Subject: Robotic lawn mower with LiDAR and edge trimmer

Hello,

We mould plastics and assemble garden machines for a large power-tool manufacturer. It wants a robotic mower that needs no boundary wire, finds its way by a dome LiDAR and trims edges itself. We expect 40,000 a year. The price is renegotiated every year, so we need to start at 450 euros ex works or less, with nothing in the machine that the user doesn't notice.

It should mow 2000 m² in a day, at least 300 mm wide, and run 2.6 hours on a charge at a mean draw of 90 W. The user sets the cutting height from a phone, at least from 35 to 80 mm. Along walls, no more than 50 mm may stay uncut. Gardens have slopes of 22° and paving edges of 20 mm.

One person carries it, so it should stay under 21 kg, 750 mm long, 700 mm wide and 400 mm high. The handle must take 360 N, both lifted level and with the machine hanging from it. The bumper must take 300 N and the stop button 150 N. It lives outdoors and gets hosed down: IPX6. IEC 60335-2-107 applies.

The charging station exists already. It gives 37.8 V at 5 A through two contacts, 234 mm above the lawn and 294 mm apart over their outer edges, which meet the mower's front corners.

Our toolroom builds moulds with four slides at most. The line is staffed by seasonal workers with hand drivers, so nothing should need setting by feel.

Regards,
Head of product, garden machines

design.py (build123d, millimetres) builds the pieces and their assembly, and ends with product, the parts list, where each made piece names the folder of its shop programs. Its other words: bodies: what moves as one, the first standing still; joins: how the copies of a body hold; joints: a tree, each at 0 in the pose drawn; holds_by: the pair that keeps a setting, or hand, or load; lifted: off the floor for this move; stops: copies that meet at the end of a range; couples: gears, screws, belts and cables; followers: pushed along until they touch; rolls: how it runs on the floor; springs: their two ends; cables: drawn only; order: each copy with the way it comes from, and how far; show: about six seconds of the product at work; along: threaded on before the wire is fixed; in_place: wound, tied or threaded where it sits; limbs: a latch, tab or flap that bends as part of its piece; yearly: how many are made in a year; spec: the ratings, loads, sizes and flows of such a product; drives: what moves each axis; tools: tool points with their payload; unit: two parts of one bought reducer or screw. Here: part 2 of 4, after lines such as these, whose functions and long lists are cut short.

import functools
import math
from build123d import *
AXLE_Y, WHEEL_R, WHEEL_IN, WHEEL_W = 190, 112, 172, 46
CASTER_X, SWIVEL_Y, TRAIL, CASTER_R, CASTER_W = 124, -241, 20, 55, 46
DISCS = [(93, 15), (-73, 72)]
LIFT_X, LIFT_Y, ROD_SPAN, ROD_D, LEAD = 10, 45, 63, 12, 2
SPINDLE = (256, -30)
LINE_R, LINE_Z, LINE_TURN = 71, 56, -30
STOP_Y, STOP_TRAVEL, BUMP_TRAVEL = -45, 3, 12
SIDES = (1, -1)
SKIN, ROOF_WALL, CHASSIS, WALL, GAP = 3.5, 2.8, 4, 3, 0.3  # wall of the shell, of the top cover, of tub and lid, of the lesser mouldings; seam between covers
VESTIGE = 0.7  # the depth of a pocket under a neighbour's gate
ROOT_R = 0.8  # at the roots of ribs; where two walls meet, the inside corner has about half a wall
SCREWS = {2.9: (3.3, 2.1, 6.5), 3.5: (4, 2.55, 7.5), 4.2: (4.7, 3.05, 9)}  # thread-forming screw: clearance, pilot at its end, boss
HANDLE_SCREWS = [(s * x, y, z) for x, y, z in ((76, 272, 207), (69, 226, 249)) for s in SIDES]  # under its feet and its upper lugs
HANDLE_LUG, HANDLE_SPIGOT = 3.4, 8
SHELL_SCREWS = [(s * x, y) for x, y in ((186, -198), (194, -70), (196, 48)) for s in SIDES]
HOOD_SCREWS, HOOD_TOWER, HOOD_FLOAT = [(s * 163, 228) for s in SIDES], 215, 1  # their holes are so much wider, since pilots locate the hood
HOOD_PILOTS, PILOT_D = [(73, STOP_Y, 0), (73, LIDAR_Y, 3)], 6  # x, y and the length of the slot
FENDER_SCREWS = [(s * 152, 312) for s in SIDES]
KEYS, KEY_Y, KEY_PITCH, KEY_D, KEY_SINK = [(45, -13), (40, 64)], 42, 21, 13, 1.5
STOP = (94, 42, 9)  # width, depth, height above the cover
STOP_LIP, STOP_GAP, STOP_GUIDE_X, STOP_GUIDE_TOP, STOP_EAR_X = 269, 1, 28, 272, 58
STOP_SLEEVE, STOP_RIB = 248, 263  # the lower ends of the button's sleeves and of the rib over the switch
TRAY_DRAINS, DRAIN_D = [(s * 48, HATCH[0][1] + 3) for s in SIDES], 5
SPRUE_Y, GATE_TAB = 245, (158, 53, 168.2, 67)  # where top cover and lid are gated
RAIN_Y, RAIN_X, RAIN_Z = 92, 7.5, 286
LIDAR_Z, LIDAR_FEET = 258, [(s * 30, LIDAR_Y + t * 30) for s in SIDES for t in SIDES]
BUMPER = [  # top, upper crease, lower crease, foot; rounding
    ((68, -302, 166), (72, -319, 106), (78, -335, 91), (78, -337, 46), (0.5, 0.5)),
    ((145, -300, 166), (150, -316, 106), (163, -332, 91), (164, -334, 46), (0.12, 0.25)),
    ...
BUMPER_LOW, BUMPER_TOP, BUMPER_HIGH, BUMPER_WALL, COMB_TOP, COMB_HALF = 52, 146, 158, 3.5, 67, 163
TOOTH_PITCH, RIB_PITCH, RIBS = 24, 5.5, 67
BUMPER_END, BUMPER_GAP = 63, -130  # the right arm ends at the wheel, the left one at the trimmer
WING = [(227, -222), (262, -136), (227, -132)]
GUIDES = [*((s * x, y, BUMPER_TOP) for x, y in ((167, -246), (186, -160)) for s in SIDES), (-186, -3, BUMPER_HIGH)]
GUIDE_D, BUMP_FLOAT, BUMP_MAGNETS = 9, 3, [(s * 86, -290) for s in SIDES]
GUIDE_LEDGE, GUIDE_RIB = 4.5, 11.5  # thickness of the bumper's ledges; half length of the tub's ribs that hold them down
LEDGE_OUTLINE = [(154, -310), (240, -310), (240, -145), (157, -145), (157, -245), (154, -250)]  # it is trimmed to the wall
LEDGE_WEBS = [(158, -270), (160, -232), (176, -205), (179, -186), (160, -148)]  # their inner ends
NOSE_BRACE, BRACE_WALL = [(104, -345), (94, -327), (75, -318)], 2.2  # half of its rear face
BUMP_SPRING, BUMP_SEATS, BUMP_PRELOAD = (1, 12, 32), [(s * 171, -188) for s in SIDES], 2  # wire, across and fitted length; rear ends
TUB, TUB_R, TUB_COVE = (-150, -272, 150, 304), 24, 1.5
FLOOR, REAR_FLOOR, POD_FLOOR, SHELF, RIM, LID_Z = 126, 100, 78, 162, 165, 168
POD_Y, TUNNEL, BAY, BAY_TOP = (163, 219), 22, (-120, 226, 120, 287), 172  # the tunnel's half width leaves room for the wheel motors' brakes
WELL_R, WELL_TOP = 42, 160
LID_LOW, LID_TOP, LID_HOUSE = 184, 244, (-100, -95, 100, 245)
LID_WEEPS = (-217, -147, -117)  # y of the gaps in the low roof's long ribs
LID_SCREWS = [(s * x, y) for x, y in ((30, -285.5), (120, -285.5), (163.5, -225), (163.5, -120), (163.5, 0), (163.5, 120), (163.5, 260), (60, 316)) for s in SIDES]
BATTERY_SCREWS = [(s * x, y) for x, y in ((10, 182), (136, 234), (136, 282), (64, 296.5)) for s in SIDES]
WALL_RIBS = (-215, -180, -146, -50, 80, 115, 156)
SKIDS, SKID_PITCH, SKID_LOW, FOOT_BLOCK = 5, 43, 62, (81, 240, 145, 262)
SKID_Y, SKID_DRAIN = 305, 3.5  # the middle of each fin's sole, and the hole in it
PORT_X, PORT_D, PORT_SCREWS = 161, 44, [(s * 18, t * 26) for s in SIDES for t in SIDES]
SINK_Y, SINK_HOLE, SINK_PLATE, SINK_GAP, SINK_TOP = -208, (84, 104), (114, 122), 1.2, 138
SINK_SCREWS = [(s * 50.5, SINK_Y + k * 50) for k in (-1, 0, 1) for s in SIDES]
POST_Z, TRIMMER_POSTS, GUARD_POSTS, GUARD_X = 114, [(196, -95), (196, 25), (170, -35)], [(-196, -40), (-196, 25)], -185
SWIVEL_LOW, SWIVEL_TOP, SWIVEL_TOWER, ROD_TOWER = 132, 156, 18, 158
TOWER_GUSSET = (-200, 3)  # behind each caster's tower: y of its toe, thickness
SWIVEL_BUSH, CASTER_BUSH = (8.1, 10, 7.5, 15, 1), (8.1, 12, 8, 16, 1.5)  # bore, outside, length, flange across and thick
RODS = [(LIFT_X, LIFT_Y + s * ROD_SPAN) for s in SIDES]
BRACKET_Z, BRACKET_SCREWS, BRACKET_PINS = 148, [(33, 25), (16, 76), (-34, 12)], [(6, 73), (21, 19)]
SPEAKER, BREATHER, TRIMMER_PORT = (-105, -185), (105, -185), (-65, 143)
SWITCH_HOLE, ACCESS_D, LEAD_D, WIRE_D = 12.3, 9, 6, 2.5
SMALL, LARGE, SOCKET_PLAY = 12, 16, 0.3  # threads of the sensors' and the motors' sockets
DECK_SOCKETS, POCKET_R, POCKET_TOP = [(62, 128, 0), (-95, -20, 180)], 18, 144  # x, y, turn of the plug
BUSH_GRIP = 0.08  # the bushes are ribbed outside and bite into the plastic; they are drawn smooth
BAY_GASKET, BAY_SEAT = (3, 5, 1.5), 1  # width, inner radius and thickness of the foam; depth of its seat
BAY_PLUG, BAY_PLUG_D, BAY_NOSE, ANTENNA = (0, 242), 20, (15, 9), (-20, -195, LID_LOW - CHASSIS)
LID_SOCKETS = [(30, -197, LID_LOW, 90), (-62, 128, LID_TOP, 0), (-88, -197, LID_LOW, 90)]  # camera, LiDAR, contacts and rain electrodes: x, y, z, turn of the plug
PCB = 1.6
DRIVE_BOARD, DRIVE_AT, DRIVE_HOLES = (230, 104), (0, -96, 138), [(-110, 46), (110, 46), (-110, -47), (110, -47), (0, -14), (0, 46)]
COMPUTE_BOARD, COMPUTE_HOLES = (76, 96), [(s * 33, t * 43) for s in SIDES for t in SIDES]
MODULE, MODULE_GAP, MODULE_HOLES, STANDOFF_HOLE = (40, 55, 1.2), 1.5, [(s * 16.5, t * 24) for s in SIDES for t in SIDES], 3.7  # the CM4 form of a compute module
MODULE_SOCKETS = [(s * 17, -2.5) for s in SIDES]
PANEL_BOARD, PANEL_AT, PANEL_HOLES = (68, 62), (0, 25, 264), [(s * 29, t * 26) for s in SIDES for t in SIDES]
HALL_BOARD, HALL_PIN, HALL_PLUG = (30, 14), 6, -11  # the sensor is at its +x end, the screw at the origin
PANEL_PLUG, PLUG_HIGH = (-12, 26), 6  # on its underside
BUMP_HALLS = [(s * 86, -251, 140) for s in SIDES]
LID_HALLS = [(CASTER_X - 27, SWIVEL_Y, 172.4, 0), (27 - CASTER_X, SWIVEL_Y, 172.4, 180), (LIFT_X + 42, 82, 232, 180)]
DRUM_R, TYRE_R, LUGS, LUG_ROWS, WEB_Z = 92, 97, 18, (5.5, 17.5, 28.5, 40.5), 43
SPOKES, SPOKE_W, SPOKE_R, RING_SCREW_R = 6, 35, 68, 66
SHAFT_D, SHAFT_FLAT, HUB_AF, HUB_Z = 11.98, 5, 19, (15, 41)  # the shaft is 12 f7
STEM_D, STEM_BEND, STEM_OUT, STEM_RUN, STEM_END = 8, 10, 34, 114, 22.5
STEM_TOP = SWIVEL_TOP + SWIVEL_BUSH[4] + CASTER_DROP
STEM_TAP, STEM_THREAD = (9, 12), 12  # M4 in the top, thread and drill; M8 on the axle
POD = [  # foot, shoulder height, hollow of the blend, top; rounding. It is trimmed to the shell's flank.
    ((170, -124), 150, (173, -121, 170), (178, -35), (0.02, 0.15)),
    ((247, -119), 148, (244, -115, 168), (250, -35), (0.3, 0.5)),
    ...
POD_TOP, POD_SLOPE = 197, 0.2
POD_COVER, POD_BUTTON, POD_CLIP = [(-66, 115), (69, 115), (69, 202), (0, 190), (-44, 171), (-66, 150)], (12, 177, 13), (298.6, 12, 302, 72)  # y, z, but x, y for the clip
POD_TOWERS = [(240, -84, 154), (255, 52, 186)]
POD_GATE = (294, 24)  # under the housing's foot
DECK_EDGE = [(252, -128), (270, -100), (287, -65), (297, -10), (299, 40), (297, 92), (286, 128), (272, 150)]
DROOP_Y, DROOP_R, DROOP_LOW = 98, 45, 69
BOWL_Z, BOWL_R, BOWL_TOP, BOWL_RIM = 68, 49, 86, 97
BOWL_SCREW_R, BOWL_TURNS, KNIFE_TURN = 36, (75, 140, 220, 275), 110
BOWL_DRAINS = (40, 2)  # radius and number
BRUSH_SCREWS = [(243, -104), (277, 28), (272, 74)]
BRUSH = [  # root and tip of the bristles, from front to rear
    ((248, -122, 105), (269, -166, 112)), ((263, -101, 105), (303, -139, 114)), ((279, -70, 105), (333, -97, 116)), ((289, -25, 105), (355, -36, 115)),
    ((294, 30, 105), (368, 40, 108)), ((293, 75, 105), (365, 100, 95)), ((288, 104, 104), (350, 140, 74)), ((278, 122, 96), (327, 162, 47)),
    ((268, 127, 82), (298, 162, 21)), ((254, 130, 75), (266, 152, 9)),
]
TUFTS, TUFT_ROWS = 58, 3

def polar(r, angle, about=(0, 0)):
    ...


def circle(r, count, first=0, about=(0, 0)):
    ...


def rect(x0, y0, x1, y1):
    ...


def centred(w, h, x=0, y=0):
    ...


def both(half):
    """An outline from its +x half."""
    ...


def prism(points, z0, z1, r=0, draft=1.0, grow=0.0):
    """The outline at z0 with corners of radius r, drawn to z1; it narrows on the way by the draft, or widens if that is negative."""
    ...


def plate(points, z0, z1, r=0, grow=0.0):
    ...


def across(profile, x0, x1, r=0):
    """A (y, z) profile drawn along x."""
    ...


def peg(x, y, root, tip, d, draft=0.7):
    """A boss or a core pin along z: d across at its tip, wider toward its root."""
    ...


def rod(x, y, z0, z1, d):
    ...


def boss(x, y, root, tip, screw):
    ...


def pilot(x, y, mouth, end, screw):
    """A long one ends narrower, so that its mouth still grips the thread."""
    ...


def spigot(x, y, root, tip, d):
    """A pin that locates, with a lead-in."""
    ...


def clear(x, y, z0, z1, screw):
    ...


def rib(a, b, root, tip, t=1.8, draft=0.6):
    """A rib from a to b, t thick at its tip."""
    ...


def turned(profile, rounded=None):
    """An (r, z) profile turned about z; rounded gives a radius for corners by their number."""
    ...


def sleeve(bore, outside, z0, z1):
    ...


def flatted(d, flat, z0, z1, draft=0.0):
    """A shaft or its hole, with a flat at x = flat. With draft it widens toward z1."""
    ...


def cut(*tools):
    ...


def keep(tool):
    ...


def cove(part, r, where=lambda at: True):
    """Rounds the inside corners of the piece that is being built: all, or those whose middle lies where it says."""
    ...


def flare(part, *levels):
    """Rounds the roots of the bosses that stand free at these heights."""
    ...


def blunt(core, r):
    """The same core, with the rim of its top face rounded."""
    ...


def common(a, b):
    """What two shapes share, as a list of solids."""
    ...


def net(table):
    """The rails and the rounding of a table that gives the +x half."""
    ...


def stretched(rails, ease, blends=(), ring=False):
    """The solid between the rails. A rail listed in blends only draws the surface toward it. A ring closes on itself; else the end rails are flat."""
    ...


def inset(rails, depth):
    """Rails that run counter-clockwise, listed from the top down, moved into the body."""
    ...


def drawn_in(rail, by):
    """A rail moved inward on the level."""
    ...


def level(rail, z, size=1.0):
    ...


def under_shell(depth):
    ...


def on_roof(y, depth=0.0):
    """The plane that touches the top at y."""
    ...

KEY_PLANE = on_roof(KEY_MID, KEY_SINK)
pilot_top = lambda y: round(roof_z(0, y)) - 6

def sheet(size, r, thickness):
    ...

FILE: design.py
def make_stop_button():
    with BuildPart() as part:
        outline, flange = centred(*STOP[:2], 0, STOP_Y), STOP_LIP - 2.4
        add(prism(outline, flange, 295, 7, 0.6))
        keep(on_roof(STOP_Y, -STOP[2]) * plate(centred(200, 200), -40, 0))
        fillet(part.faces().sort_by(Axis.Z)[-1].edges(), 1.5)
        add([plate(outline, flange, STOP_LIP, 7, 2.5), plate(centred(2 * STOP_EAR_X + 14, 15, 0, STOP_Y), flange, STOP_LIP, 5)])
        cut(*[rod(s * STOP_EAR_X, STOP_Y, flange, STOP_LIP, 8.6) for s in SIDES])  # two ears keep it on the lid
        under = lambda depth: on_roof(STOP_Y, depth - STOP[2]) * plate(centred(200, 200), -60, 0)
        cut(*common(prism(outline, flange, 295, 7, 0.6, -2.2), under(2.4)))
        # Two sleeves take the springs and run in the lid's guides; the rib between them presses the switch, and stops on the guides
        sleeves = [peg(s * STOP_GUIDE_X, STOP_Y, 290, STOP_SLEEVE, 10, 0.5) for s in SIDES]
        notches = [prism(centred(18, 6, s * STOP_GUIDE_X, STOP_Y), STOP_GUIDE_TOP + STOP_TRAVEL, STOP_SLEEVE, draft=-3) for s in SIDES]
        add(common(under(1.2), Compound([*sleeves, rib((-STOP_GUIDE_X, STOP_Y), (STOP_GUIDE_X, STOP_Y), 290, STOP_RIB, 1.8).cut(*notches)])))
        cove(part, ROOT_R)
        cut(*[peg(s * STOP_GUIDE_X, STOP_Y, STOP_SLEEVE, 283, 7, 0.5) for s in SIDES])
    return part.part


def make_rain_seat():
    with BuildPart() as part:
        with BuildSketch():
            SlotOverall(28, 13)
        extrude(amount=2.5)
        chamfer(part.faces().sort_by(Axis.Z)[-1].edges(), 0.6)
        add([rib((x, -4.5), (x, 4.5), 2.5, 3.1, 0.9) for x in (-2, 0, 2)])
        with Locations(*[(s * RAIN_X, 0, 2.5) for s in SIDES]):
            Hole(1.6)
    return part.part


ELECTRODE = (7.2, 3, 12)  # head across and high, M3 shank


def make_rain_electrode():
    with BuildPart() as part:
        d, high, long = ELECTRODE
        add(turned([(0, -long), (1.2, -long), (1.5, 0.4 - long), (1.5, 0), (d / 2, 0), (d / 2, high), (0, high)], {5: 2.4}))
    return part.part


# ================================================================ bumper
def bumper_body(depth):
    rails, ease = net(BUMPER)
    rails = inset(rails, depth)
    return stretched([level(rails[0], 166 + depth), *rails[1:3], level(rails[3], 46 - depth)], ease)


def bumper_top(drop=0.0):
    """What lies above the bumper's upper edge."""
    return across([(-400, BUMPER_TOP - drop), (-110, BUMPER_TOP - drop), (-60, BUMPER_HIGH - drop), (200, BUMPER_HIGH - drop), (200, 220), (-400, 220)], -330, 330)


def bumper_reliefs():
    """What is taken from the bumper from below: its lower edge, the ends of its arms, the gaps of the comb and the wing's pocket."""
    foot = across([(-400, 10), (200, 10), (200, 60), (-34, 60), (-130, BUMPER_LOW), (-400, BUMPER_LOW)], -330, 330)
    ends = [prism(rect(-300, BUMPER_END - 2, 300, 190), 10, 170, draft=1), prism(rect(100, BUMPER_GAP - 2, 310, 100), 10, 170, draft=1)]
    teeth = [(k * TOOTH_PITCH, 2.6 if abs(k) < 4 else 7) for k in range(-6, 7)]
    edges = [-COMB_HALF, *(x + s * w / 2 for x, w in teeth for s in (-1, 1)), COMB_HALF]
    gaps = [prism(rect(a, -350, b, -305), BUMPER_LOW, COMB_TOP, draft=1) for a, b in zip(edges[::2], edges[1::2])]
    return [foot, *ends, *gaps, prism([(222, -227), (257.5, -139.3), (222, -135)], BUMPER_LOW, 57, 0.8, 3)]


def guide_slot(x, y, z):
    """The rearmost post runs in a plain slot, about which the bumper can yaw. The others sit in a V, so that a push from the side cams it back to its sensors too"""
    r, wide = GUIDE_D / 2, GUIDE_D / 2 + BUMP_FLOAT
    shoulder = r * math.sqrt(2) - wide
    vee = [(0, r * math.sqrt(2)), (-wide, shoulder), (-wide, -r - BUMP_TRAVEL), (wide, -r - BUMP_TRAVEL), (wide, shoulder)]
    plain = rect(-r - 0.2, -r - BUMP_TRAVEL, r + 0.2, r)
    return plate([(x + u, y + v) for u, v in (plain if (x, y, z) == GUIDES[-1] else vee)], z - GUIDE_LEDGE, z, 3)


def spring_pocket(x, y, wall=0.0):
    """It holds the spring squeezed before the bumper goes on; the tub's tongue enters by a slit in its rear wall"""
    _, d, long = BUMP_SPRING
    return prism(rect(x - d / 2 - 0.2, y - long, x + d / 2 + 0.2, y + BUMP_PRELOAD), BUMPER_TOP - d - 0.4 - wall, BUMPER_TOP + 1 - wall, draft=-0.6, grow=wall)


def make_bumper():
    with BuildPart() as part:
        add(bumper_body(0))
        # Ribs across the nose, and deep teeth behind the middle of the comb
        (_, upper, lower, foot), ease = net(BUMPER)
        proud = stretched([level(drawn_in(upper, -2), 105), drawn_in(lower, -1.5), level(drawn_in(foot, -1.5), 47)], ease)
        add(common(proud, Compound([prism(centred(3.3, 45, (k - RIBS // 2) * RIB_PITCH, -322), 48, 104, draft=0.6) for k in range(RIBS)])))
        add(prism(rect(-226.8, BUMPER_END - 9, -215, BUMPER_END - 2.5), 94, BUMPER_HIGH - 2, draft=1.2))  # it carries the wheel arch's trim on
        cut(bumper_body(BUMPER_WALL))
        deep = [prism(rect(k * TOOTH_PITCH - 1.1, -340, k * TOOTH_PITCH + 1.1, -320), BUMPER_LOW - 1, 108, draft=-0.6) for k in range(-3, 4)]
        add(common(bumper_body(WALL / 2), Compound(deep).cut(across([(-329, 50), (-318, 50), (-318, 60)], -100, 100))))
        add(prism(WING, BUMPER_LOW - 1, 60, 1.5, 3))
        # Above the comb and between the casters, a second wall ties the deep teeth into a girder
        brace = prism(both(NOSE_BRACE), COMB_TOP + 1, 108, draft=-0.6).cut(prism(both(NOSE_BRACE), COMB_TOP + 1, 108, draft=0.6, grow=-BRACE_WALL))
        add(common(bumper_body(WALL / 2), brace))
        # Ribbed ledges hang the bumper on the tub's guides and hold the springs; two tabs carry magnets
        x5, y5, z5 = GUIDES[-1]
        lugs = [*(prism([(s * x, y) for x, y in LEDGE_OUTLINE], BUMPER_TOP, BUMPER_TOP - GUIDE_LEDGE, 3, 2) for s in SIDES), prism(rect(-240, y5 - 26, x5 + 11, y5 + 9), z5, z5 - GUIDE_LEDGE, 3, 2),
                *(prism(rect(x - 7, -320, x + 7, y + 5), BUMPER_TOP, BUMPER_TOP - WALL, 3, 2) for x, y in BUMP_MAGNETS)]
        webs = [*((s * x, y, s * 240, BUMPER_TOP) for x, y in LEDGE_WEBS for s in SIDES), (x5 + 8, y5 - 24.3, -240, z5)]
        add(common(bumper_body(WALL / 2), Compound(lugs)))
        add(common(bumper_body(WALL / 2), Compound([rib((a, y), (b, y), z - 1, z - 13, 2) for a, y, b, z in webs])))
        add([spring_pocket(x, y, 2.2) for x, y in BUMP_SEATS])
        cut(*[guide_slot(*at) for at in GUIDES], *[rod(x, y, BUMPER_TOP - WALL, BUMPER_TOP, 6.1) for x, y in BUMP_MAGNETS])
        cut(*[spring_pocket(x, y) for x, y in BUMP_SEATS])
        cut(*[prism(centred(2 * BUMP_FLOAT + 2.8, 16, x, y + 4), BUMPER_TOP - BUMP_SPRING[1] - 0.4, BUMPER_TOP + 1, draft=-3) for x, y in BUMP_SEATS])
        cut(bumper_top())
        cut(*bumper_reliefs())
    return part.part


# ================================================================ trimmer
@functools.cache
def pod_body(depth):
    foot, high, blend, top, ease = zip(*POD)
    foot = [Vector(*p, POST_Z) for p in foot]
    shoulder = [Vector(p.X, p.Y, z) for p, z in zip(drawn_in(foot, 2), high)]
    top, blend, shoulder, foot = inset([[Vector(*p, POD_TOP + POD_SLOPE * p[1]) for p in top], [Vector(*p) for p in blend], shoulder, foot], depth)
    top = [Vector(p.X, p.Y, POD_TOP + POD_SLOPE * p.Y - depth) for p in top]
    return stretched([top, blend, shoulder, level(foot, POST_Z - max(depth, 0))], ease, blends=(1,))


def make_trimmer_housing():
    with BuildPart() as part:
        add(pod_body(0))
        cut(pod_body(2.6), under_shell(-0.8))
        add(common(pod_body(1.3), Compound([boss(x, y, 215, z, 3.5) for x, y, z in POD_TOWERS])))
        cut(*[pilot(x, y, z, z + 15, 3.5) for x, y, z in POD_TOWERS])
    return part.part


def make_trimmer_cover():
    with BuildPart() as part:
        add(pod_body(-1.9))
        keep(Plane.YZ * prism(POD_COVER, 268, 305, 10, 1))
        cut(pod_body(-0.1), (Plane.YZ * peg(*POD_BUTTON[:2], 299, 285, POD_BUTTON[2], 2)).cut(pod_body(-1.3)))
    return part.part


def under_droop(depth, low=40):
    """All that lies more than depth under the trimmer deck's top."""
    r, centre = DROOP_R - depth, (DROOP_Y, POST_Z - DROOP_R)
    end = polar(r, 10, centre)
    with BuildPart() as part:
        with BuildSketch(Plane.YZ.offset(120)):
            with BuildLine():
                RadiusArc((DROOP_Y, POST_Z - depth), end, r)
                Polyline(end, (end[0] + (end[1] - low) * math.tan(math.radians(10)), low), (-180, low), (-180, POST_Z - depth), (DROOP_Y, POST_Z - depth))
            make_face()
        extrude(amount=230)
    return part.solid()


DECK_OUTLINE = [(223, -128), *DECK_EDGE, (241, 150), (230, 92), (230, 56), (218, 40), (186, 36), (160, -35), (186, -106), (220, -108)]
BOWL_SCREWS = [polar(BOWL_SCREW_R, a, SPINDLE) for a in BOWL_TURNS]


def make_trimmer_deck():
    with BuildPart() as part:
        add(prism(DECK_OUTLINE, POST_Z + 1, DROOP_LOW, draft=-1))
        keep(under_droop(0))
        cut(under_droop(WALL, 30))
        # A notched rail stands before the cover's foot
        x0, y0, x1, y1 = POD_CLIP
        add([plate(rect(x0 - 3, y0, x1, y1), POST_Z - WALL, POST_Z), prism(rect(x0, y0, x1, y1), POST_Z, POST_Z + 5)])
        cut(*[prism(centred(6, 12, x0 + 2, y), POST_Z + 1.5, POST_Z + 6, draft=-1) for y in (y0 + 14, y1 - 14)])
        # Towers for the housing, bosses for bowl and brush, ribs on the arm
        add([peg(x, y, POST_Z, z, 13.5) for x, y, z in POD_TOWERS])
        add([boss(x, y, POST_Z, POST_Z + 10, 3.5) for x, y in (*BOWL_SCREWS, *BRUSH_SCREWS)])
        add([rib((182, y), (216, y), POST_Z, POST_Z + 8, 2) for y in (-50, -20, 5)])
        cove(part, ROOT_R, lambda at: abs(at.Z - POST_Z) < 0.1 and at.X < x0 - 3)
        cut(*[peg(x, y, POST_Z - WALL, z - WALL, 8.5) for x, y, z in POD_TOWERS], *[clear(x, y, z - WALL, z, 3.5) for x, y, z in POD_TOWERS])
        cut(*[pilot(x, y, POST_Z - WALL, POST_Z + 10, 3.5) for x, y in (*BOWL_SCREWS, *BRUSH_SCREWS)])
        cut(rod(*SPINDLE, POST_Z - WALL, POST_Z, 44), *[clear(x, y, POST_Z - WALL, POST_Z, 4.2) for x, y in TRIMMER_POSTS])
        cut(prism(centred(5, 7, *POD_GATE), POST_Z - VESTIGE, POST_Z, 1.5, -3))  # clears the housing's gate
        cut(rod(*SHELL_SCREWS[2], POST_Z - WALL, POST_Z, ACCESS_D))  # a driver reaches the shell's screw
    return part.part


KNIFE_R = LINE_R - 8  # its screw


def make_trimmer_bowl():
    """About the spindle: it carries the motor and covers the head."""
    with BuildPart() as part:
        top = POST_Z - WALL
        add(turned([(5, BOWL_Z), (BOWL_R - 0.4, BOWL_Z), (BOWL_R, BOWL_TOP - 2.5), (BOWL_R + 4, BOWL_TOP - 2.5), (BOWL_R + 4, BOWL_TOP), (BOWL_R, BOWL_TOP),
                    (BOWL_R - 0.2, BOWL_RIM), (BOWL_R - 2.3, BOWL_RIM), (BOWL_R - 3, BOWL_Z + WALL), (25.2, BOWL_Z + WALL), (24.7, top), (22.6, top),
                    (22.1, BOWL_Z + WALL), (5, BOWL_Z + WALL)], {1: 3, 2: ROOT_R, 5: ROOT_R, 8: WALL / 2, 9: WALL / 2, 12: 1}))
        towers = [polar(BOWL_SCREW_R, a) for a in BOWL_TURNS]
        add([peg(x, y, BOWL_Z + WALL, top, 12.5) for x, y in towers])
        cove(part, 1.2)
        # A tab carries the line knife
        add(Rot(0, 0, KNIFE_TURN) * plate(rect(BOWL_R, -6, LINE_R - 1, 6), BOWL_TOP - 2.5, BOWL_TOP, 2))
        add([boss(*polar(KNIFE_R, KNIFE_TURN), BOWL_TOP - 2.5, BOWL_Z, 2.9), rib(polar(BOWL_R - 2.5, KNIFE_TURN), polar(LINE_R - 2, KNIFE_TURN), BOWL_TOP - 2.5, BOWL_Z, 2)])
        cut(*[peg(x, y, BOWL_Z, top - WALL, 8) for x, y in towers], *[clear(x, y, top - WALL, top, 3.5) for x, y in towers])
        cut(pilot(*polar(KNIFE_R, KNIFE_TURN), BOWL_Z, BOWL_TOP, 2.9), *[rod(x, y, BOWL_Z, BOWL_Z + WALL, 3.4) for x, y in circle(12.5, 4, 45)])
        cut(*[rod(x, y, BOWL_Z, BOWL_Z + WALL, DRAIN_D) for x, y in circle(*BOWL_DRAINS)])  # rain leaves the trough round the motor
    return part.part


KNIFE, KNIFE_BEVEL = (14, 18, 13, 1), 25  # width, length of the blade and of the foot, thickness


def make_line_knife():
    """The blade lies flat; its foot is bent up."""
    with BuildPart() as part:
        w, blade, foot, t = KNIFE
        with BuildSketch(Plane.XZ) as sketch:
            Polygon((0, 0), (blade, 0), (blade, t), (t, t), (t, foot + 2), (0, foot + 2), align=None)
            fillet(sketch.vertices().sort_by_distance((t, t, 0))[0], 1.5 * t)
            fillet(sketch.vertices().sort_by_distance((0, 0, 0))[0], 2.5 * t)
        extrude(amount=w / 2, both=True)
        cut(Plane.YZ * rod(0, LINE_R + 2 - KNIFE_R, -1, 2, 3.3))
        cut(across([(w / 2, 0.1), (w / 2, 2), (w / 2 - 1.9 / math.tan(math.radians(KNIFE_BEVEL)), 2)], 4, blade))
    return part.part


HEAD_R, HEAD_TOP, HEAD_LOW, SPINDLE_D = 27, 64.5, 47, 6
EYELET, EYELET_X = (3, 5.6, 8), (24, 27.6)  # bore, barrel and flanges across; the flat wall that it sits in
# The line feed: at speed the bolt flies out from the spool's inner teeth to its outer ones, and at rest a spring brings it back.
# Each start lets the spool turn by one tooth, 7 to 17 mm of line; the knife crops what is too long.
SPOOL_R, SPOOL_BORE, SPOOL_Z, SPOOL_TEETH, TOOTH_RINGS = 22.5, 13, (50.3, 52, 53.4, 60.1, 61.5), 8, ((8, 11), (13, 16))
BOLT, BOLT_W, BOLT_NOSE, BOLT_TRAVEL, FEED_SPRING = (8, 16.5), 6, (9.8, 12.2, 2), 2, (0.25, 2.6, 5.9)
LINE_ANCHOR = (1.8, 9.5, 17.5)  # the slit that pinches the line's inner end: width, inner and outer radius
FEED_Z = HEAD_LOW + FEED_SPRING[1] / 2 + 0.1


def make_trimmer_head():
    with BuildPart() as part:
        add(turned([(0, HEAD_TOP), (HEAD_R - 0.3, HEAD_TOP), (HEAD_R, HEAD_LOW), (HEAD_R - 2.4, HEAD_LOW), (HEAD_R - 2.7, HEAD_TOP - 2.6), (6.3, HEAD_TOP - 2.6),
                    (6, HEAD_LOW), (0, HEAD_LOW)], {1: 1.5}))
        add(prism(rect(EYELET_X[0] + 0.6, -6.4, EYELET_X[1], 6.4), HEAD_LOW, HEAD_TOP - 2, draft=2.5).fuse(prism(rect(EYELET_X[0] + 0.2, -5.8, HEAD_R - 1, 5.8), HEAD_LOW, HEAD_TOP - 2, draft=-0.6)))
        cut(flatted(SPINDLE_D + 0.02, 2.51, HEAD_LOW + 2.5, HEAD_TOP, 0.55), rod(0, 0, HEAD_LOW, HEAD_LOW + 3, 3.4))
        cut(prism(centred(8, EYELET[1] + 1.1, HEAD_R - 1, 0), HEAD_LOW, LINE_Z + EYELET[1] / 2 + 0.05, draft=3))
    return part.part


def make_eyelet():
    """Along z, about its middle."""
    with BuildPart() as part:
        (bore, barrel, flange), half = [d / 2 for d in EYELET], (EYELET_X[1] - EYELET_X[0]) / 2
        add(turned([(bore, -half - 0.8), (flange, -half - 0.8), (flange, -half), (barrel, -half), (barrel, half), (flange, half), (flange, half + 1.2), (bore, half + 1.2)], {7: 1}))
    return part.part

def make_head_cap():
    with BuildPart() as part:
        z, deck = HEAD_LOW, SPOOL_Z[0] - 0.2
        add(turned([(1.7, z), (6.6, z), (6.7, deck), (BOLT[0] - 0.1, deck), (BOLT[0], z), (HEAD_R - 4.6, z), (HEAD_R - 4.5, deck), (HEAD_R - 3.2, deck), (HEAD_R - 3.1, z), (HEAD_R + 1, z),
                    (HEAD_R + 1, z - 2.2), (HEAD_R - 3, z - 2.2), (HEAD_R - 3.5, z - 5.5), (HEAD_R - 5.7, z - 5.5), (HEAD_R - 6, z - 2.4), (1.7, z - 2.4)]))
        # A tongue keys it to the head and closes the slot under the eyelet; opposite lies the channel for the feed bolt and its spring
        add(prism(rect(EYELET_X[0] + 0.5, -3.1, EYELET_X[1] - 0.3, 3.1), z, LINE_Z - EYELET[1] / 2 - 0.05, draft=3))
        add(prism(rect(3.9 - HEAD_R, -BOLT_W / 2 - 1.7, -6.6, BOLT_W / 2 + 1.7), z, deck).cut(rod(0, 0, z, deck, 2 * BOLT[0] - 1)))
        cut(prism(rect(-BOLT[1] - BOLT_TRAVEL, -BOLT_W / 2 - 0.15, -BOLT[0], BOLT_W / 2 + 0.15), z, deck, draft=-1),
            prism(rect(-BOLT[1] - FEED_SPRING[2], -1.45, -BOLT[1], 1.45), z, deck, draft=-1))
    return part.part


def make_feed_bolt():
    with BuildPart() as part:
        top = SPOOL_Z[0] - 0.4
        add([prism(rect(-BOLT[1], -BOLT_W / 2, -BOLT[0], BOLT_W / 2), HEAD_LOW + 0.05, top, 0.5, 1),
             prism(rect(-BOLT_NOSE[1], -BOLT_NOSE[2] / 2, -BOLT_NOSE[0], BOLT_NOSE[2] / 2), top, SPOOL_Z[1] - 0.2)])
    return part.part


def make_spool(grooved=True):
    with BuildPart() as part:
        low, under, floor, roof, top = SPOOL_Z
        bore, barrel = SPOOL_BORE / 2, TOOTH_RINGS[0][0]
        add(turned([(bore, low), (barrel, low), (barrel, under), (SPOOL_R - 2, under), (SPOOL_R - 2, low), (SPOOL_R, low), (SPOOL_R, top), (bore + 0.12, top)], {2: 0.5, 3: 0.5}))
        if grooved:
            cut(turned([(barrel + 0.5, floor), (SPOOL_R + 1, floor), (SPOOL_R + 1, roof), (barrel + 0.5, roof)], {0: ROOT_R, 3: ROOT_R}))
        slit, near, far = LINE_ANCHOR
        cut(plate(rect(-slit / 2, near, slit / 2, far), roof, top, ROOT_R))
        # The inner ring's teeth lie half a pitch ahead of the outer ring's; one of them rests on the bolt's nose
        add([Rot(0, 0, (k + ring / 2) * 360 / SPOOL_TEETH) * plate(rect(-outer, BOLT_NOSE[2] / 2 + 0.02, 0.8 * (ring == 0) - inner, BOLT_NOSE[2] / 2 + 1.8), low, under)
             for ring, (inner, outer) in enumerate(TOOTH_RINGS) for k in range(SPOOL_TEETH)])
    return part.part


def make_trimmer_line():
    with BuildPart() as part:
        add(turned(rect(TOOTH_RINGS[0][0] + 0.6, SPOOL_Z[2] + 0.1, SPOOL_R - 1, SPOOL_Z[3] - 0.1), dict.fromkeys(range(4), 1)))
        add(Plane.YZ * rod(0, LINE_Z, 16, LINE_R, 2))
    return part.part


def make_brush():
    with BuildPart() as part:
        # A moulded back under the deck's edge holds three rows of tufts
        strip = [*((x - 0.5, y) for x, y in DECK_EDGE), (245, 150), (245, 104), (284, 98), (289, 40), (287, -10), (277, -62), (261, -95), (243, -124)]
        add(plate(strip, DROOP_LOW, POST_Z - WALL))
        keep(Pos(0, -0.4, 0) * under_droop(WALL))
        cut(under_droop(WALL + 12, 30), across([(DROOP_Y - 2, POST_Z), (DROOP_Y - 2, POST_Z - WALL), (DROOP_Y + 14, POST_Z - WALL - 2.8), (DROOP_Y + 14, POST_Z)], 200, 320))
        add([plate(rect(x - 5, y - 5, x + 18 - 7 * (y < 0), y + 5), POST_Z - 2 * WALL, POST_Z - WALL, 3) for x, y in BRUSH_SCREWS])
        cut(*[clear(x, y, POST_Z - 2 * WALL, POST_Z - WALL, 3.5) for x, y in BRUSH_SCREWS])
        roots, tips = (Edge.make_spline(list(row), parameters=list(range(len(BRUSH)))) for row in zip(*BRUSH))
        tufts = []
        for k in range(TUFTS):
            at = k / (TUFTS - 1)
            root, tip = roots.position_at(at), tips.position_at(at)
            up = (tip - root).cross(tips.tangent_at(at)).normalized()
            for row in range(TUFT_ROWS):
                a, b = root + up * (row - 1) * 3, tip + up * (row - 1) * 4.6
                tufts.append(Solid.make_cone(1.2, 2, (b - a).length, Plane(a, z_dir=b - a)))
        add(tufts)
    return part.part


# ================================================================ drive wheels, along z from the inner face
def ring_screws():
    return circle(RING_SCREW_R, 3)


def hexagon(across_flats):
    return circle(across_flats / math.sqrt(3), 6, 30)


def make_wheel_rim():
    with BuildPart() as part:
        z = WEB_Z
        add(turned([(2.75, HUB_Z[1]), (18, HUB_Z[1]), (18.3, 54), (19.8, 54), (32.8, z - WALL), (DRUM_R - 3.4, z - WALL), (DRUM_R - 2.8, 1.5), (DRUM_R, 1.5), (DRUM_R - 0.5, z),
                    (34, z), (21, 57), (15.6, 57), (15.4, HUB_Z[1] + WALL), (2.75, HUB_Z[1] + WALL)]))
        # Socket for the hexagon hub, ribs, and cups for the ring's bosses
        add(prism(hexagon(HUB_AF + 5.6), HUB_Z[0] + 3, HUB_Z[1], draft=-0.6))
        behind = turned([(0, 0), (DRUM_R, 0), (DRUM_R, z - 1.5), (33.4, z - 1.5), (20.4, 55.5), (17, 55.5), (17, HUB_Z[1] + 1.5), (0, HUB_Z[1] + 1.5)])
        add(common(behind, Compound([rib(polar(12, a), polar(DRUM_R - 2, a), 56, 19, 2) for a in range(30, 360, 60)] + [rib(polar(50, a), polar(DRUM_R - 2, a), 56, 16, 2) for a in range(15, 360, 30)])))
        add([peg(x, y, z - 1, z - 9.5, 12.4, 1) for x, y in ring_screws()])
        cove(part, 1.2, lambda at: math.hypot(at.X, at.Y) > 20)
        cove(part, ROOT_R, lambda at: math.hypot(at.X, at.Y) > HUB_AF / 2)
        cut(prism(hexagon(HUB_AF + 0.04), HUB_Z[1], HUB_Z[0], 1, -0.5), prism(hexagon(HUB_AF + 2), HUB_Z[0] + 3, HUB_Z[0] + 4.5, 1.8, 35))
        cut(*[peg(x, y, z, z - 7, 7.2, 1) for x, y in ring_screws()], *[clear(x, y, z - 10, z - 7, 2.9) for x, y in ring_screws()])
    return part.part


def make_tyre():
    with BuildPart() as part:
        add(turned([(DRUM_R - 2.8, 0), (TYRE_R - 0.5, 0), (TYRE_R, WHEEL_W / 2), (TYRE_R - 0.5, WHEEL_W), (DRUM_R - 3, WHEEL_W), (DRUM_R - 3, WEB_Z), (DRUM_R - 0.5, WEB_Z),
                    (DRUM_R, 1.5), (DRUM_R - 2.8, 1.5)]))
        lug = Solid.make_wedge(16, WHEEL_R - TYRE_R + 1.5, 10.4, 6.4, 1.4, 9.6, 9, Plane((-8, TYRE_R - 1.5, -5.2)))
        add([Rot(0, 0, 90 + (k + row % 2 / 2) * 360 / LUGS) * Pos(0, 0, z) * Rot(0, 0, 180) * lug for row, z in enumerate(LUG_ROWS) for k in range(LUGS)])
    return part.part


def make_wheel_ring():
    with BuildPart() as part:
        z = WEB_Z
        add(turned([(30, z + 1.5), (80.5, z + 6.4), (85.6, z + 2), (85.7, z), (88.2, z), (88, z + 3.2), (81.5, z + 9), (30, z + 4)], {1: 1.5, 2: 1.5, 6: 4}))
        cut(*[Rot(0, 0, a) * plate(centred(SPOKE_W, 2 * SPOKE_R), z, z + 10, 4) for a in range(0, 180, 360 // SPOKES)], rod(0, 0, z, z + 10, 73))
        add([boss(x, y, z + 5.8, z - 7, 2.9) for x, y in ring_screws()])
        cut(*[pilot(x, y, z - 7, z + 4.5, 2.9) for x, y in ring_screws()])
    return part.part


def make_hub_cap():
    """A soft plug, 0.6 larger than the rim's bore."""
    with BuildPart() as part:
        add(turned([(0, 53), (13.3, 53.4), (13.5, 49), (15.2, 49), (15.8, 50), (15.9, 56.6), (14, 56.6), (12, 55.4), (0, 55)]))
    return part.part


def make_wheel_hub():
    with BuildPart() as part:
        add(Rot(0, 0, 30) * plate(hexagon(HUB_AF), *HUB_Z, 1))
        cut(flatted(SHAFT_D + 0.04, SHAFT_FLAT + 0.02, *HUB_Z))
    return part.part


# ================================================================ casters
def make_caster_half():
    """The seam lies at z = 0."""
    with BuildPart() as part:
        half, r, bore = CASTER_W / 2, CASTER_R, 6 - BUSH_GRIP / 2
        add(turned([(bore, 0), (8.6, 0), (8.8, 7), (13.6, 7), (14, half - WALL), (r - 4.8, half - WALL), (r - WALL, 0), (r, 0), (r - 2, half), (11.3, half), (11, 10), (bore, 10)], {5: 7, 8: 10, 9: 1.5}))
        # Ribs; two pins and two holes locate the halves for welding
        ribs = [rib(polar(13, a), polar(r - 1, a), half - 1, 8, 2) for a in range(0, 360, 45)]
        add(common(turned(rect(0, 0, r - 2.5, half - 1.5), {2: 8.5}), Compound(ribs)))
        add([peg(x, y, half - 2, 0, d, 0.5) for first, d in ((0, 3.8), (90, 6.5)) for x, y in circle(38, 2, first)])
        cove(part, ROOT_R)
        add([peg(x, y, 0, -2.5, 2.9, 1) for x, y in circle(38, 2)])
        cut(*[peg(x, y, 0, half - WALL, 2.7, 0.5) for x, y in circle(38, 2, 90)])
    return part.part


STEM_PATH = [(0, 0, STEM_TOP), (0, 0, STEM_RUN), (-STEM_OUT, 0, STEM_RUN), (-STEM_OUT, TRAIL, CASTER_R), (STEM_END, TRAIL, CASTER_R)]


def make_caster_stem():
    """M4 in its top, M8 on the axle."""
    with BuildPart() as part:
        with BuildLine():
            FilletPolyline(*STEM_PATH, radius=STEM_BEND)
        with BuildSketch(Plane.XY.offset(STEM_TOP)):
            Circle(STEM_D / 2)
        sweep()
        chamfer([edge for edge in part.edges().filter_by(GeomType.CIRCLE) if min(math.dist(edge.arc_center, STEM_PATH[k]) for k in (0, -1)) < 0.01], 0.5)
        with Locations(STEM_PATH[0]):
            Hole(2, STEM_TAP[0])
            Hole(1.65, STEM_TAP[1])
    return part.part


# ================================================================ chassis
def tub_body(depth):
    """The tub's outside, or what lies depth inside it."""
    with BuildPart() as part:
        add(prism(rect(*TUB), RIM, POD_FLOOR + depth, TUB_R, 1, -depth))
        cut(across([(-300, 60), (POD_Y[0] + 1 + depth, 60), (POD_Y[0] + depth, FLOOR + depth), (-300, FLOOR + depth)], -200, 200, depth),
            across([(POD_Y[1] - 1 - depth, 60), (330, 60), (330, REAR_FLOOR + depth), (POD_Y[1] - depth, REAR_FLOOR + depth)], -200, 200),
            prism(rect(-TUNNEL, 150, TUNNEL, 230), REAR_FLOOR + depth, 60, draft=-1.5, grow=depth))
    return part.solid()


def tub_hollows(depth):
    """The battery bay, the wells over the blade motors, and the pockets for their plugs and for the casters, which rise into the tub from below."""
    cores = [prism(rect(*BAY), REAR_FLOOR + depth / 2, BAY_TOP + depth, 5, 0.6, depth), *(peg(x, y, FLOOR + depth / 2, WELL_TOP + depth, 2 * (WELL_R + depth), 1) for x, y in DISCS),
             *(peg(x, y, FLOOR + depth / 2, POCKET_TOP + depth, 2 * (POCKET_R + depth), 1) for x, y, _ in DECK_SOCKETS),
             *(peg(s * CASTER_X, SWIVEL_Y, FLOOR + depth / 2, SWIVEL_LOW + depth, 20 + 2 * depth, 3) for s in SIDES)]
    return [blunt(core, max(TUB_COVE, depth)) for core in cores]


def port(side):
    """The wheel motor's port; z runs outward from the middle of the robot."""
    return Plane((0, AXLE_Y, WHEEL_R), x_dir=(0, 1, 0), z_dir=(side, 0, 0))


def trimmer_port(reach=TUB[2] + 1):
    return Plane.YZ * rod(*TRIMMER_PORT, TUB[2] - 10, reach, LARGE + SOCKET_PLAY)


SHELF_OUTLINE = both([(128, -299), (178, -250), (194, -204), (203, -110), (203, 57), (169, 57), (169, 300), (158, 319), (70, 322.5)])
POSTS = [*((x, y, POST_Z) for x, y in (*TRIMMER_POSTS, *GUARD_POSTS)), *((x, y, z - GUIDE_LEDGE - 0.2) for x, y, z in GUIDES)]


def make_tub():
    with BuildPart() as part:
        inside = FLOOR + CHASSIS
        add([tub_body(0), plate(SHELF_OUTLINE, SHELF, RIM, 4)])
        cut(tub_body(CHASSIS))
        add(tub_hollows(CHASSIS))
        cove(part, TUB_COVE)
        cut(*common(tub_body(CHASSIS), prism(rect(-200, POD_Y[0] + 1, 200, AXLE_Y), WHEEL_R - 12, FLOOR + 9, draft=-1)))  # the corners stay clear of the wheel motors
        # Two ribs on the rim hold the seal; bosses beside them take the lid's screws
        add([prism(rect(*TUB), RIM, LID_Z, TUB_R, 1, by + 1.7).cut(prism(rect(*TUB), LID_Z, RIM, TUB_R, 1, by)) for by in (0, 5.8)])
        add([peg(x, y, RIM, tip, 7.5 if tip < RIM else 7.6) for x, y in LID_SCREWS for tip in (LID_Z, SHELF - 7)])
        # Posts for the trimmer, the side guard and the bumper, with ribs to the wall
        add([boss(x, y, SHELF, z, 4.2) if z == POST_Z else spigot(x, y, SHELF, z, GUIDE_D + (SHELF - z - GUIDE_LEDGE) / 50) for x, y, z in POSTS])
        add([rib(a, b, SHELF, z + GAP, 2) for x, y, z in GUIDES for a, b in (((x - GUIDE_RIB, y), (x + GUIDE_RIB, y)), ((x, y), (x, y + 14)))])
        # A rib roofs each bumper spring, and a tongue with a ramp takes it over from its pocket as the bumper is pushed up
        for x, y in BUMP_SEATS:
            tip = BUMPER_TOP - BUMP_SPRING[1]
            add([rib((x, y - BUMP_SPRING[2] - 2), (x, y + 12), SHELF, BUMPER_TOP + GAP, 2.6),
                 rib((x, y + 0.1), (x, y + 8), SHELF, tip, 2).cut(across([(y - 1, tip + 4), (y + 3, tip), (y - 1, tip)], x - 3, x + 3))])
        add([peg(x, y, SHELF, HOOD_TOWER, 12) for x, y in HOOD_SCREWS])
        add([boss(x, y, RIM, z + 19, 4.2) for x, y, z in POSTS if z + 19 > RIM])
        flare(part, SHELF, RIM)
        add([rib((math.copysign(TUB[2] - 2, x), y), (x, y), SHELF, FLOOR + 4, 2) for x, y in (*TRIMMER_POSTS, *GUARD_POSTS)])
        add([rib((s * (TUB[2] - 2), y), (s * 188, y), SHELF, SHELF - 12, 2) for y in (-176, -140, 52) for s in SIDES])
        # Towers for casters and lift rods, the lead screw's seat, a pip that keeps the pinion on, the speaker's ring, and bosses
        add([peg(s * CASTER_X, SWIVEL_Y, SWIVEL_LOW + 1, SWIVEL_TOP, SWIVEL_TOWER) for s in SIDES])
        add([peg(x, y, inside, top, d) for x, y in RODS for top, d in ((ROD_TOWER, 22), (FLOOR + 8, 26))])
        add([peg(LIFT_X, LIFT_Y, inside, inside + 4.5, 21), peg(*LIFT_MOTOR, inside, GEAR_Z - 1, 4.4), peg(*SPEAKER, inside, inside + 3, 44.5)])
        floor_bosses = [*((x, y, BRACKET_Z, 3.5) for x, y in BRACKET_SCREWS), *((DRIVE_AT[0] + x, DRIVE_AT[1] + y, DRIVE_AT[2], 2.9) for x, y in DRIVE_HOLES),
                        *((*at, 2.9) for at in BUMP_HALLS)]
        add([boss(x, y, inside, z, size) for x, y, z, size in floor_bosses])
        flare(part, inside)
        add([piece for x, y in BRACKET_PINS for piece in (peg(x, y, inside, BRACKET_Z, 4), spigot(x, y, BRACKET_Z, BRACKET_Z + WALL + 1, 4))])
        add([peg(x, y + HALL_PIN, inside, tip, d) for x, y, z in BUMP_HALLS for tip, d in ((z, 3.5), (z + 2, 1.9))])
        add([boss(x, y, inside, FLOOR + 14, 3.5) for x, y in SINK_SCREWS] + [boss(x, y, REAR_FLOOR + CHASSIS, REAR_FLOOR + 15, 3.5) for x, y in BATTERY_SCREWS])
        # Ribs across the floor and up the walls
        add([rib((s * (TUB[2] - 2), y), (s * (TUB[2] - 13), y), inside, RIM - 2, 2) for y in WALL_RIBS for s in SIDES])
        add([rib((x, TUB[1] + 2), (x, TUB[1] + 10), inside, RIM - 2, 2) for x in (-100, -68, 68, 100)])
        add([rib((x, POD_Y[0] + 2.5), (x, BAY[1] - 1.5), REAR_FLOOR + CHASSIS, REAR_FLOOR + 15, 2) for x in (-22, 22)])  # the wheel motors' leads pass over them
        add([rib((-147.5, y), (147.5, y), inside, inside + 5, 2) for y in (-146, -50, 156)] + [rib((x, -146), (x, -50), inside, inside + 3.5, 2) for x in (-55, 55)])
        add([rib((s * (CASTER_X + 7), SWIVEL_Y), (s * 148, SWIVEL_Y), inside, SWIVEL_TOP - 10, 2) for s in SIDES])
        (toe, thick), crest = TOWER_GUSSET, SWIVEL_TOP - 10
        slope = across([(SWIVEL_Y + 20, crest), (toe + 1, inside + 2), (toe + 1, crest)], -200, 200)
        add([rib((s * CASTER_X, SWIVEL_Y + 7), (s * CASTER_X, toe), inside, crest, thick).cut(slope) for s in SIDES])
        # Each wheel drive is screwed to a ring and four bosses
        for s in SIDES:
            add([port(s) * peg(0, 0, TUB[2] - 2, PORT_X, PORT_D + 7.8), *(port(s) * boss(u, v, TUB[2] - 2, PORT_X, 3.5) for u, v in PORT_SCREWS)])
            cut(port(s) * peg(0, 0, PORT_X, TUB[2] - 6, PORT_D - 0.65), *[port(s) * pilot(u, v, PORT_X, PORT_X - 12, 3.5) for u, v in PORT_SCREWS])
        cut(*tub_hollows(0), plate(centred(*SINK_HOLE, 0, SINK_Y), FLOOR, inside, 4), trimmer_port(),
            plate(rect(*BAY), REAR_FLOOR, REAR_FLOOR + BAY_SEAT, 5, BAY_GASKET[0] + 0.2))
        cut(*[rod(s * CASTER_X, SWIVEL_Y, z, z + 7, SWIVEL_BUSH[1] - BUSH_GRIP) for s in SIDES for z in (SWIVEL_LOW, SWIVEL_TOP - 7)], *[peg(s * CASTER_X, SWIVEL_Y, SWIVEL_TOP - 7, SWIVEL_LOW + 7, 9.2) for s in SIDES],
            *[rod(x, y, z, z + 8, 16 - BUSH_GRIP) for x, y in RODS for z in (FLOOR + 5, ROD_TOWER - 8)], *[peg(x, y, ROD_TOWER - 8, FLOOR + 13, 14.8) for x, y in RODS], *[rod(x, y, FLOOR, FLOOR + 5, 19.5) for x, y in RODS],
            rod(LIFT_X, LIFT_Y, inside, inside + 5, 16.05), peg(LIFT_X, LIFT_Y, inside + 5, inside + 3.9, 16.05, 35), rod(LIFT_X, LIFT_Y, inside - 1, inside, 13), peg(*SPEAKER, inside + 3, inside, 40.3),
            *[rod(x, y, FLOOR, inside, 3) for x, y in (SPEAKER, *circle(8, 6, about=SPEAKER))], rod(*BREATHER, FLOOR, inside, 12),
            *[rod(x, y, POCKET_TOP, POCKET_TOP + CHASSIS, LARGE + SOCKET_PLAY) for x, y, _ in DECK_SOCKETS],
            Pos(*BAY_PLUG) * flatted(BAY_PLUG_D + SOCKET_PLAY, BAY_PLUG_D / 2 - 0.9, BAY_TOP, BAY_TOP + CHASSIS, 0.6))
        cut(*[pilot(x, y, LID_Z, SHELF - 7, 3.5) for x, y in LID_SCREWS], *[pilot(x, y, z, inside - 1, size) for x, y, z, size in floor_bosses],
            *[pilot(x, y, FLOOR, FLOOR + 12, 3.5) for x, y in SINK_SCREWS], *[pilot(x, y, REAR_FLOOR, REAR_FLOOR + 13, 3.5) for x, y in BATTERY_SCREWS],
            *[pilot(x, y, z, z + 17, 4.2) for x, y, z in POSTS], *[peg(x, y, RIM, z + 19.5, 4.2) for x, y, z in POSTS if z + 19.5 < RIM - 1],
            *[rod(x, y, SHELF, RIM, SCREWS[4.2][0] + HOOD_FLOAT) for x, y in SHELL_SCREWS], *[clear(x, y, SHELF, RIM, 3.5) for x, y in FENDER_SCREWS],
            *[peg(x, y, SHELF, HOOD_TOWER - WALL, 7.8) for x, y in HOOD_SCREWS], *[rod(x, y, HOOD_TOWER - WALL, HOOD_TOWER, SCREWS[3.5][0] + HOOD_FLOAT) for x, y in HOOD_SCREWS])
    return part.part


def make_main_seal():
    with BuildPart() as part:
        add(plate(rect(*TUB), RIM, LID_Z + 0.7, TUB_R, 5.1))
        cut(plate(rect(*TUB), RIM, LID_Z + 0.7, TUB_R, 2.4))
    return part.part


def lid_body(depth):
    with BuildPart() as part:
        add(blunt(prism(rect(*TUB), LID_Z, LID_LOW - depth, TUB_R, 3, -depth), 1.5 * CHASSIS - depth))
        add(prism(rect(*LID_HOUSE), LID_Z, LID_TOP - depth, 20, 2, -depth))
        cove(part, CHASSIS / 2 + depth)
        chamfer(part.faces().sort_by(Axis.Z)[-1].edges(), 8 - 0.6 * depth)
    return part.solid()


def make_lid():
    with BuildPart() as part:
        under = LID_TOP - CHASSIS
        add([lid_body(0), plate(rect(*TUB), LID_Z, LID_Z + WALL, TUB_R, 10), plate(rect(*GATE_TAB), LID_Z, LID_Z + WALL, 1)])
        cut(lid_body(CHASSIS))
        cove(part, CHASSIS / 2, lambda at: at.Z > LID_Z + WALL / 1.5)
        add([rod(x, y, LID_Z, LID_Z + WALL, 9.4) for x, y in LID_SCREWS])
        cut(*[rod(x, y, LID_Z, LID_Z + WALL, 14.4) for x, y in HOOD_SCREWS])
        # A tower carries the key panel and closes round its board
        tower = prism(both(KEYS), 290, LID_TOP, 6, -0.6, -0.6).cut(prism(both(KEYS), 290, LID_TOP - 1, 6, 0.6, -2.6))
        add(tower.cut(KEY_PLANE * plate(centred(120, 120), -2, 30)))
        top_bosses = [*((PANEL_AT[0] + x, PANEL_AT[1] + y, LID_TOP, PANEL_AT[2], 2.9) for x, y in PANEL_HOLES), *((x, y, LID_TOP, LIDAR_Z, 3.5) for x, y in LIDAR_FEET),
                      *((s * STOP_EAR_X, STOP_Y, LID_TOP, STOP_LIP, 3.5) for s in SIDES), *((x, y, (LID_LOW if z < LID_LOW else LID_TOP) - CHASSIS, z, 2.9) for x, y, z, _ in LID_HALLS)]
        add([boss(*b) for b in top_bosses])
        add([peg(*polar(-HALL_PIN, turn, (x, y)), (LID_LOW if z < LID_LOW else LID_TOP) - CHASSIS, tip, d) for x, y, z, turn in LID_HALLS for tip, d in ((z, 3.5), (z - 2, 1.9))])
        add([peg(s * STOP_GUIDE_X, STOP_Y, LID_TOP, STOP_GUIDE_TOP, 15) for s in SIDES])
        # Two pilots locate the hood; four spigots take the handle's pull in shear
        add([spigot(x, y, LID_TOP, pilot_top(y), PILOT_D + (pilot_top(y) - 8 - LID_TOP) / 50) for x, y, _ in HOOD_PILOTS])
        spigots = [(x, y, LID_LOW if z < LID_TOP else LID_TOP, z) for x, y, z in HANDLE_SCREWS]
        add([peg(x, y, under, z - 15, 8) for x, y, z in HANDLE_SCREWS[2:]])
        add([piece for x, y, root, z in spigots for piece in (peg(x, y, root, z, 11), spigot(x, y, z, z + HANDLE_LUG - 0.2, HANDLE_SPIGOT))])
        # Ribs stiffen the low roof and the house, and carry the handle's pull
        weeps = [prism(centred(130, DRAIN_D, 0, y), LID_LOW, LID_LOW + 4, draft=-3) for y in LID_WEEPS]  # water runs out between them
        add([rib((-130, y), (130, y), LID_LOW, LID_LOW + 4, 2) for y in (-225, -170, -125)])
        add([piece for x in (-60, 60) for piece in rib((x, -225), (x, -94), LID_LOW, LID_LOW + 3.5, 2).cut(*weeps).solids()])
        gussets = [rib((s * (LID_HOUSE[2] - 3), y), (s * 138, y), LID_LOW, LID_TOP - 12, 1.8) for y in range(-60, 221, 40) for s in SIDES]
        add(common(Plane.XZ * plate(both([(140, LID_LOW), (140, LID_LOW + 2), (96, LID_TOP - 13)]), -230, 70), Compound(gussets)))
        add([rib((x, LID_HOUSE[3] - 2), (x, 292), LID_LOW, z - 1, 2.4) for x, y, z in HANDLE_SCREWS[:2]])
        cut(*[pilot(x, y, z + HANDLE_LUG, z - 13, 4.2) for x, y, z in HANDLE_SCREWS], *[peg(x, y, LID_LOW - CHASSIS, z - 16, 5.5) for x, y, z in HANDLE_SCREWS[:2]])
        cut(*[pilot(x, y, tip, root + math.copysign(1, root - tip), size) for x, y, root, tip, size in top_bosses], *[clear(x, y, LID_Z, LID_Z + WALL, 3.5) for x, y in LID_SCREWS],
            *[peg(s * STOP_GUIDE_X, STOP_Y, STOP_GUIDE_TOP, LID_TOP, 10.3, 0.5) for s in SIDES], *[peg(s * STOP_GUIDE_X, STOP_Y, STOP_GUIDE_TOP, STOP_GUIDE_TOP - 1, 10.7, 35) for s in SIDES],
            *[rod(x, y, z - CHASSIS, z, SMALL + SOCKET_PLAY) for x, y, z, _ in LID_SOCKETS], rod(0, STOP_Y, under, LID_TOP, SWITCH_HOLE), plate(centred(20, 9, PANEL_AT[0] + PANEL_PLUG[0], PANEL_AT[1] + PANEL_PLUG[1]), under, LID_TOP, 3.5))
    return part.part


SKID_X = [(k - SKIDS // 2) * SKID_PITCH for k in range(SKIDS)]


def skid(k, depth):
    """One of the hollow fins that guard the rear."""
    x, top = SKID_X[k], REAR_FLOOR - CHASSIS + 2 * depth
    with BuildPart() as part:
        with BuildSketch(Plane.XY.offset(top)):
            with Locations((x, 297)):
                RectangleRounded(17 - 2 * depth, 56 - 1.6 * depth, 4 - depth)
        with BuildSketch(Plane.XY.offset(SKID_LOW + depth)):
            with Locations((x, SKID_Y)):
                RectangleRounded(10 - 2 * depth, 20 - depth, 4 - depth)
        loft(ruled=True)
    return part.solid()


def make_battery_cover():
    with BuildPart() as part:
        low = REAR_FLOOR - CHASSIS
        add(plate(both([(TUNNEL - 3, 170), (TUNNEL - 3, 221), (146, 221), (146, 330)]), low, REAR_FLOOR, 5))
        add([skid(k, 0) for k in range(SKIDS)])
        add([rib((-117, y), (117, y), REAR_FLOOR, REAR_FLOOR + 2, 2) for y in (235, 262)])
        # A hollow block with two fins guards each wheel drive from behind
        x0, y0, x1, y1 = FOOT_BLOCK
        for s in SIDES:
            block = rect(s * x0, y0, s * x1, y1)
            add(prism(block, low, SKID_LOW + 5, 2).cut(prism(block, SKID_LOW + 5, low, 0, 1, -3)))
            add([rib((s * x, y0 + 1.5), (s * x, y1 - 1.5), low, SKID_LOW, 2.4) for x in (x0 + 12, x0 + 40)])
        cove(part, ROOT_R, lambda at: abs(at.Z - low) < 0.1)
        # A wall across each fin carries the gasket; the hollow behind it has a drain
        wall = rib((-100, BAY[3] + BAY_GASKET[0] / 2), (100, BAY[3] + BAY_GASKET[0] / 2), SKID_LOW, REAR_FLOOR + 3, BAY_GASKET[0] + 0.2)
        cut(*[skid(k, 3).cut(wall) for k in range(SKIDS)], *[clear(x, y, low, REAR_FLOOR, 3.5) for x, y in BATTERY_SCREWS])
        cut(*[rod(x, SKID_Y, SKID_LOW, SKID_LOW + WALL, SKID_DRAIN) for x in SKID_X])
    return part.part


BATTERY, BATTERY_Z, BATTERY_Y = (236, 57, 66), REAR_FLOOR + 2, (BAY[1] + BAY[3]) / 2
BATTERY_PAD = ((80, 40), 3, 6)


def make_battery_pad():
    return sheet(*BATTERY_PAD)


BAY_SIZE = (BAY[2] - BAY[0], BAY[3] - BAY[1])


def make_bay_gasket():
    return frame_gasket(BAY_SIZE, *BAY_GASKET)


def make_side_guard():
    with BuildPart() as part:
        add(prism(rect(GUARD_X - 1.1, -47, GUARD_X + 1.1, 72), 36, POST_Z - 1, draft=-0.6))
        cut(across([(-50, 47), (-26, 35), (-50, 35)], GUARD_X - 3, GUARD_X + 3))
        add(plate(rect(GUARD_X - 18, -50, GUARD_X + 2.5, 74), POST_Z - WALL, POST_Z, 1))
        add([rib((GUARD_X, y), (GUARD_X - 14, y), POST_Z - WALL, 70, 1.6) for y in (-24, -8, 8, 60)])
        cove(part, 0.5, lambda at: at.Z > 75)
        cut(*[clear(x, y, POST_Z - WALL, POST_Z, 4.2) for x, y in GUARD_POSTS], rod(*SHELL_SCREWS[-1], POST_Z - WALL, POST_Z, ACCESS_D))
    return part.part


SINK_LOW, SINK_TAP = FLOOR - SINK_GAP - 3.5, (8, 11)  # M3: thread and drill
PROCESSOR, PAD = (17, 2), (20, 1.5)  # square and thickness
THERMAL_PAD, GASKET = ((PAD[0], PAD[0]), 2, PAD[1]), (4, 4, 1.5)  # the gasket's width, inner radius and thickness
MODULE_Z = SINK_TOP - MODULE_GAP - MODULE[2]
PAD_Z = MODULE_Z - PROCESSOR[1] - PAD[1] + 0.2

def make_finned_plate(drilled=True):
    """About its middle. The computing board is screwed to it, and a pedestal rises under the processor."""
    with BuildPart() as part:
        face = FLOOR - SINK_GAP
        add(prism(centred(*SINK_PLATE), face, SINK_LOW, 6, 2))
        add([rib((k * 7.5, -48), (k * 7.5, 48), SINK_LOW, SINK_LOW - 14, 1.6, 2) for k in range(-5, 6)])
        # A rim holds the gasket and centres the plate in the tub's floor
        add(prism(centred(*SINK_HOLE), face, FLOOR + 1.5, 4, 3, -0.1).cut(prism(centred(*SINK_HOLE), FLOOR + 1.5, face, 4, 4, -2)))
        add([peg(x, y - SINK_Y, face, FLOOR, 7, 3) for x, y in SINK_SCREWS])
        add([peg(x, y, face, SINK_TOP, 5.6, 2) for x, y in COMPUTE_HOLES] + [prism(centred(24, 24), PAD_Z + 0.5, face, 3, -3)])
        cut(prism(centred(18, 18), PAD_Z - 3, SINK_LOW - 14, 1, -2.5), prism(centred(PAD[0], PAD[0]), PAD_Z, PAD_Z + 1, 2, -5, 0.1))
        cut(*[peg(x, y - SINK_Y, SINK_LOW, FLOOR, 4, 3) for x, y in SINK_SCREWS])
        if drilled:
            with Locations(*[(x, y, SINK_TOP) for x, y in COMPUTE_HOLES]):
                Hole(1.5, SINK_TAP[0])
                Hole(1.25, SINK_TAP[1])
    return part.part


def frame_gasket(opening, wide, r, thickness):
    with BuildPart() as part:
        with BuildSketch():
            RectangleRounded(opening[0] + 2 * wide, opening[1] + 2 * wide, r + wide)
            RectangleRounded(*opening, r, mode=Mode.SUBTRACT)
        extrude(amount=thickness)
    return part.part


def make_plate_gasket():
    return frame_gasket(SINK_HOLE, *GASKET)


def make_thermal_pad():
    return sheet(*THERMAL_PAD)


def make_processor():
    """A compute module with its chips downward: processor, memory, flash and regulator. It comes with two plugs DF40 and their sockets, drawn mated."""
    with BuildPart() as part:
        add(plate(centred(*MODULE[:2]), 0, MODULE[2], 3))
        add([plate(centred(PROCESSOR[0], PROCESSOR[0]), 0, -PROCESSOR[1]), plate(centred(15, 10, 0, 18), 0, -1), plate(centred(13, 11.5, -5, -19), 0, -1), plate(centred(7, 7, 8, -18), 0, -1)])
        add([plate(centred(3.4, 22.6, x, y), MODULE[2], MODULE[2] + MODULE_GAP) for x, y in MODULE_SOCKETS])
        cut(*[rod(x, y, 0, MODULE[2], 2.7) for x, y in MODULE_HOLES])
    return part.part


def make_standoff():
    """Its spigot is soldered into the board, which lies on z = 0."""
    with BuildPart() as part:
        add([sleeve(2.5, 5, -MODULE_GAP, 0), sleeve(2.5, STANDOFF_HOLE - 0.1, 0, PCB - 0.2)])
    return part.part


def board(size, holes, x=0):
    with BuildPart() as part:
        with BuildSketch():
            with Locations((x, 0)):
                RectangleRounded(*size, 2)
            with Locations(*holes):
                Circle(1.6, mode=Mode.SUBTRACT)
        extrude(amount=PCB)
    return part.part


def make_drive_board():
    return board(DRIVE_BOARD, DRIVE_HOLES)


def make_computing_board():
    with BuildPart() as part:
        add(board(COMPUTE_BOARD, COMPUTE_HOLES))
        with Locations(*[(x, y, PCB) for x, y in MODULE_HOLES]):
            Hole(STANDOFF_HOLE / 2)
    return part.part


def make_panel_board():
    return board(PANEL_BOARD, PANEL_HOLES)
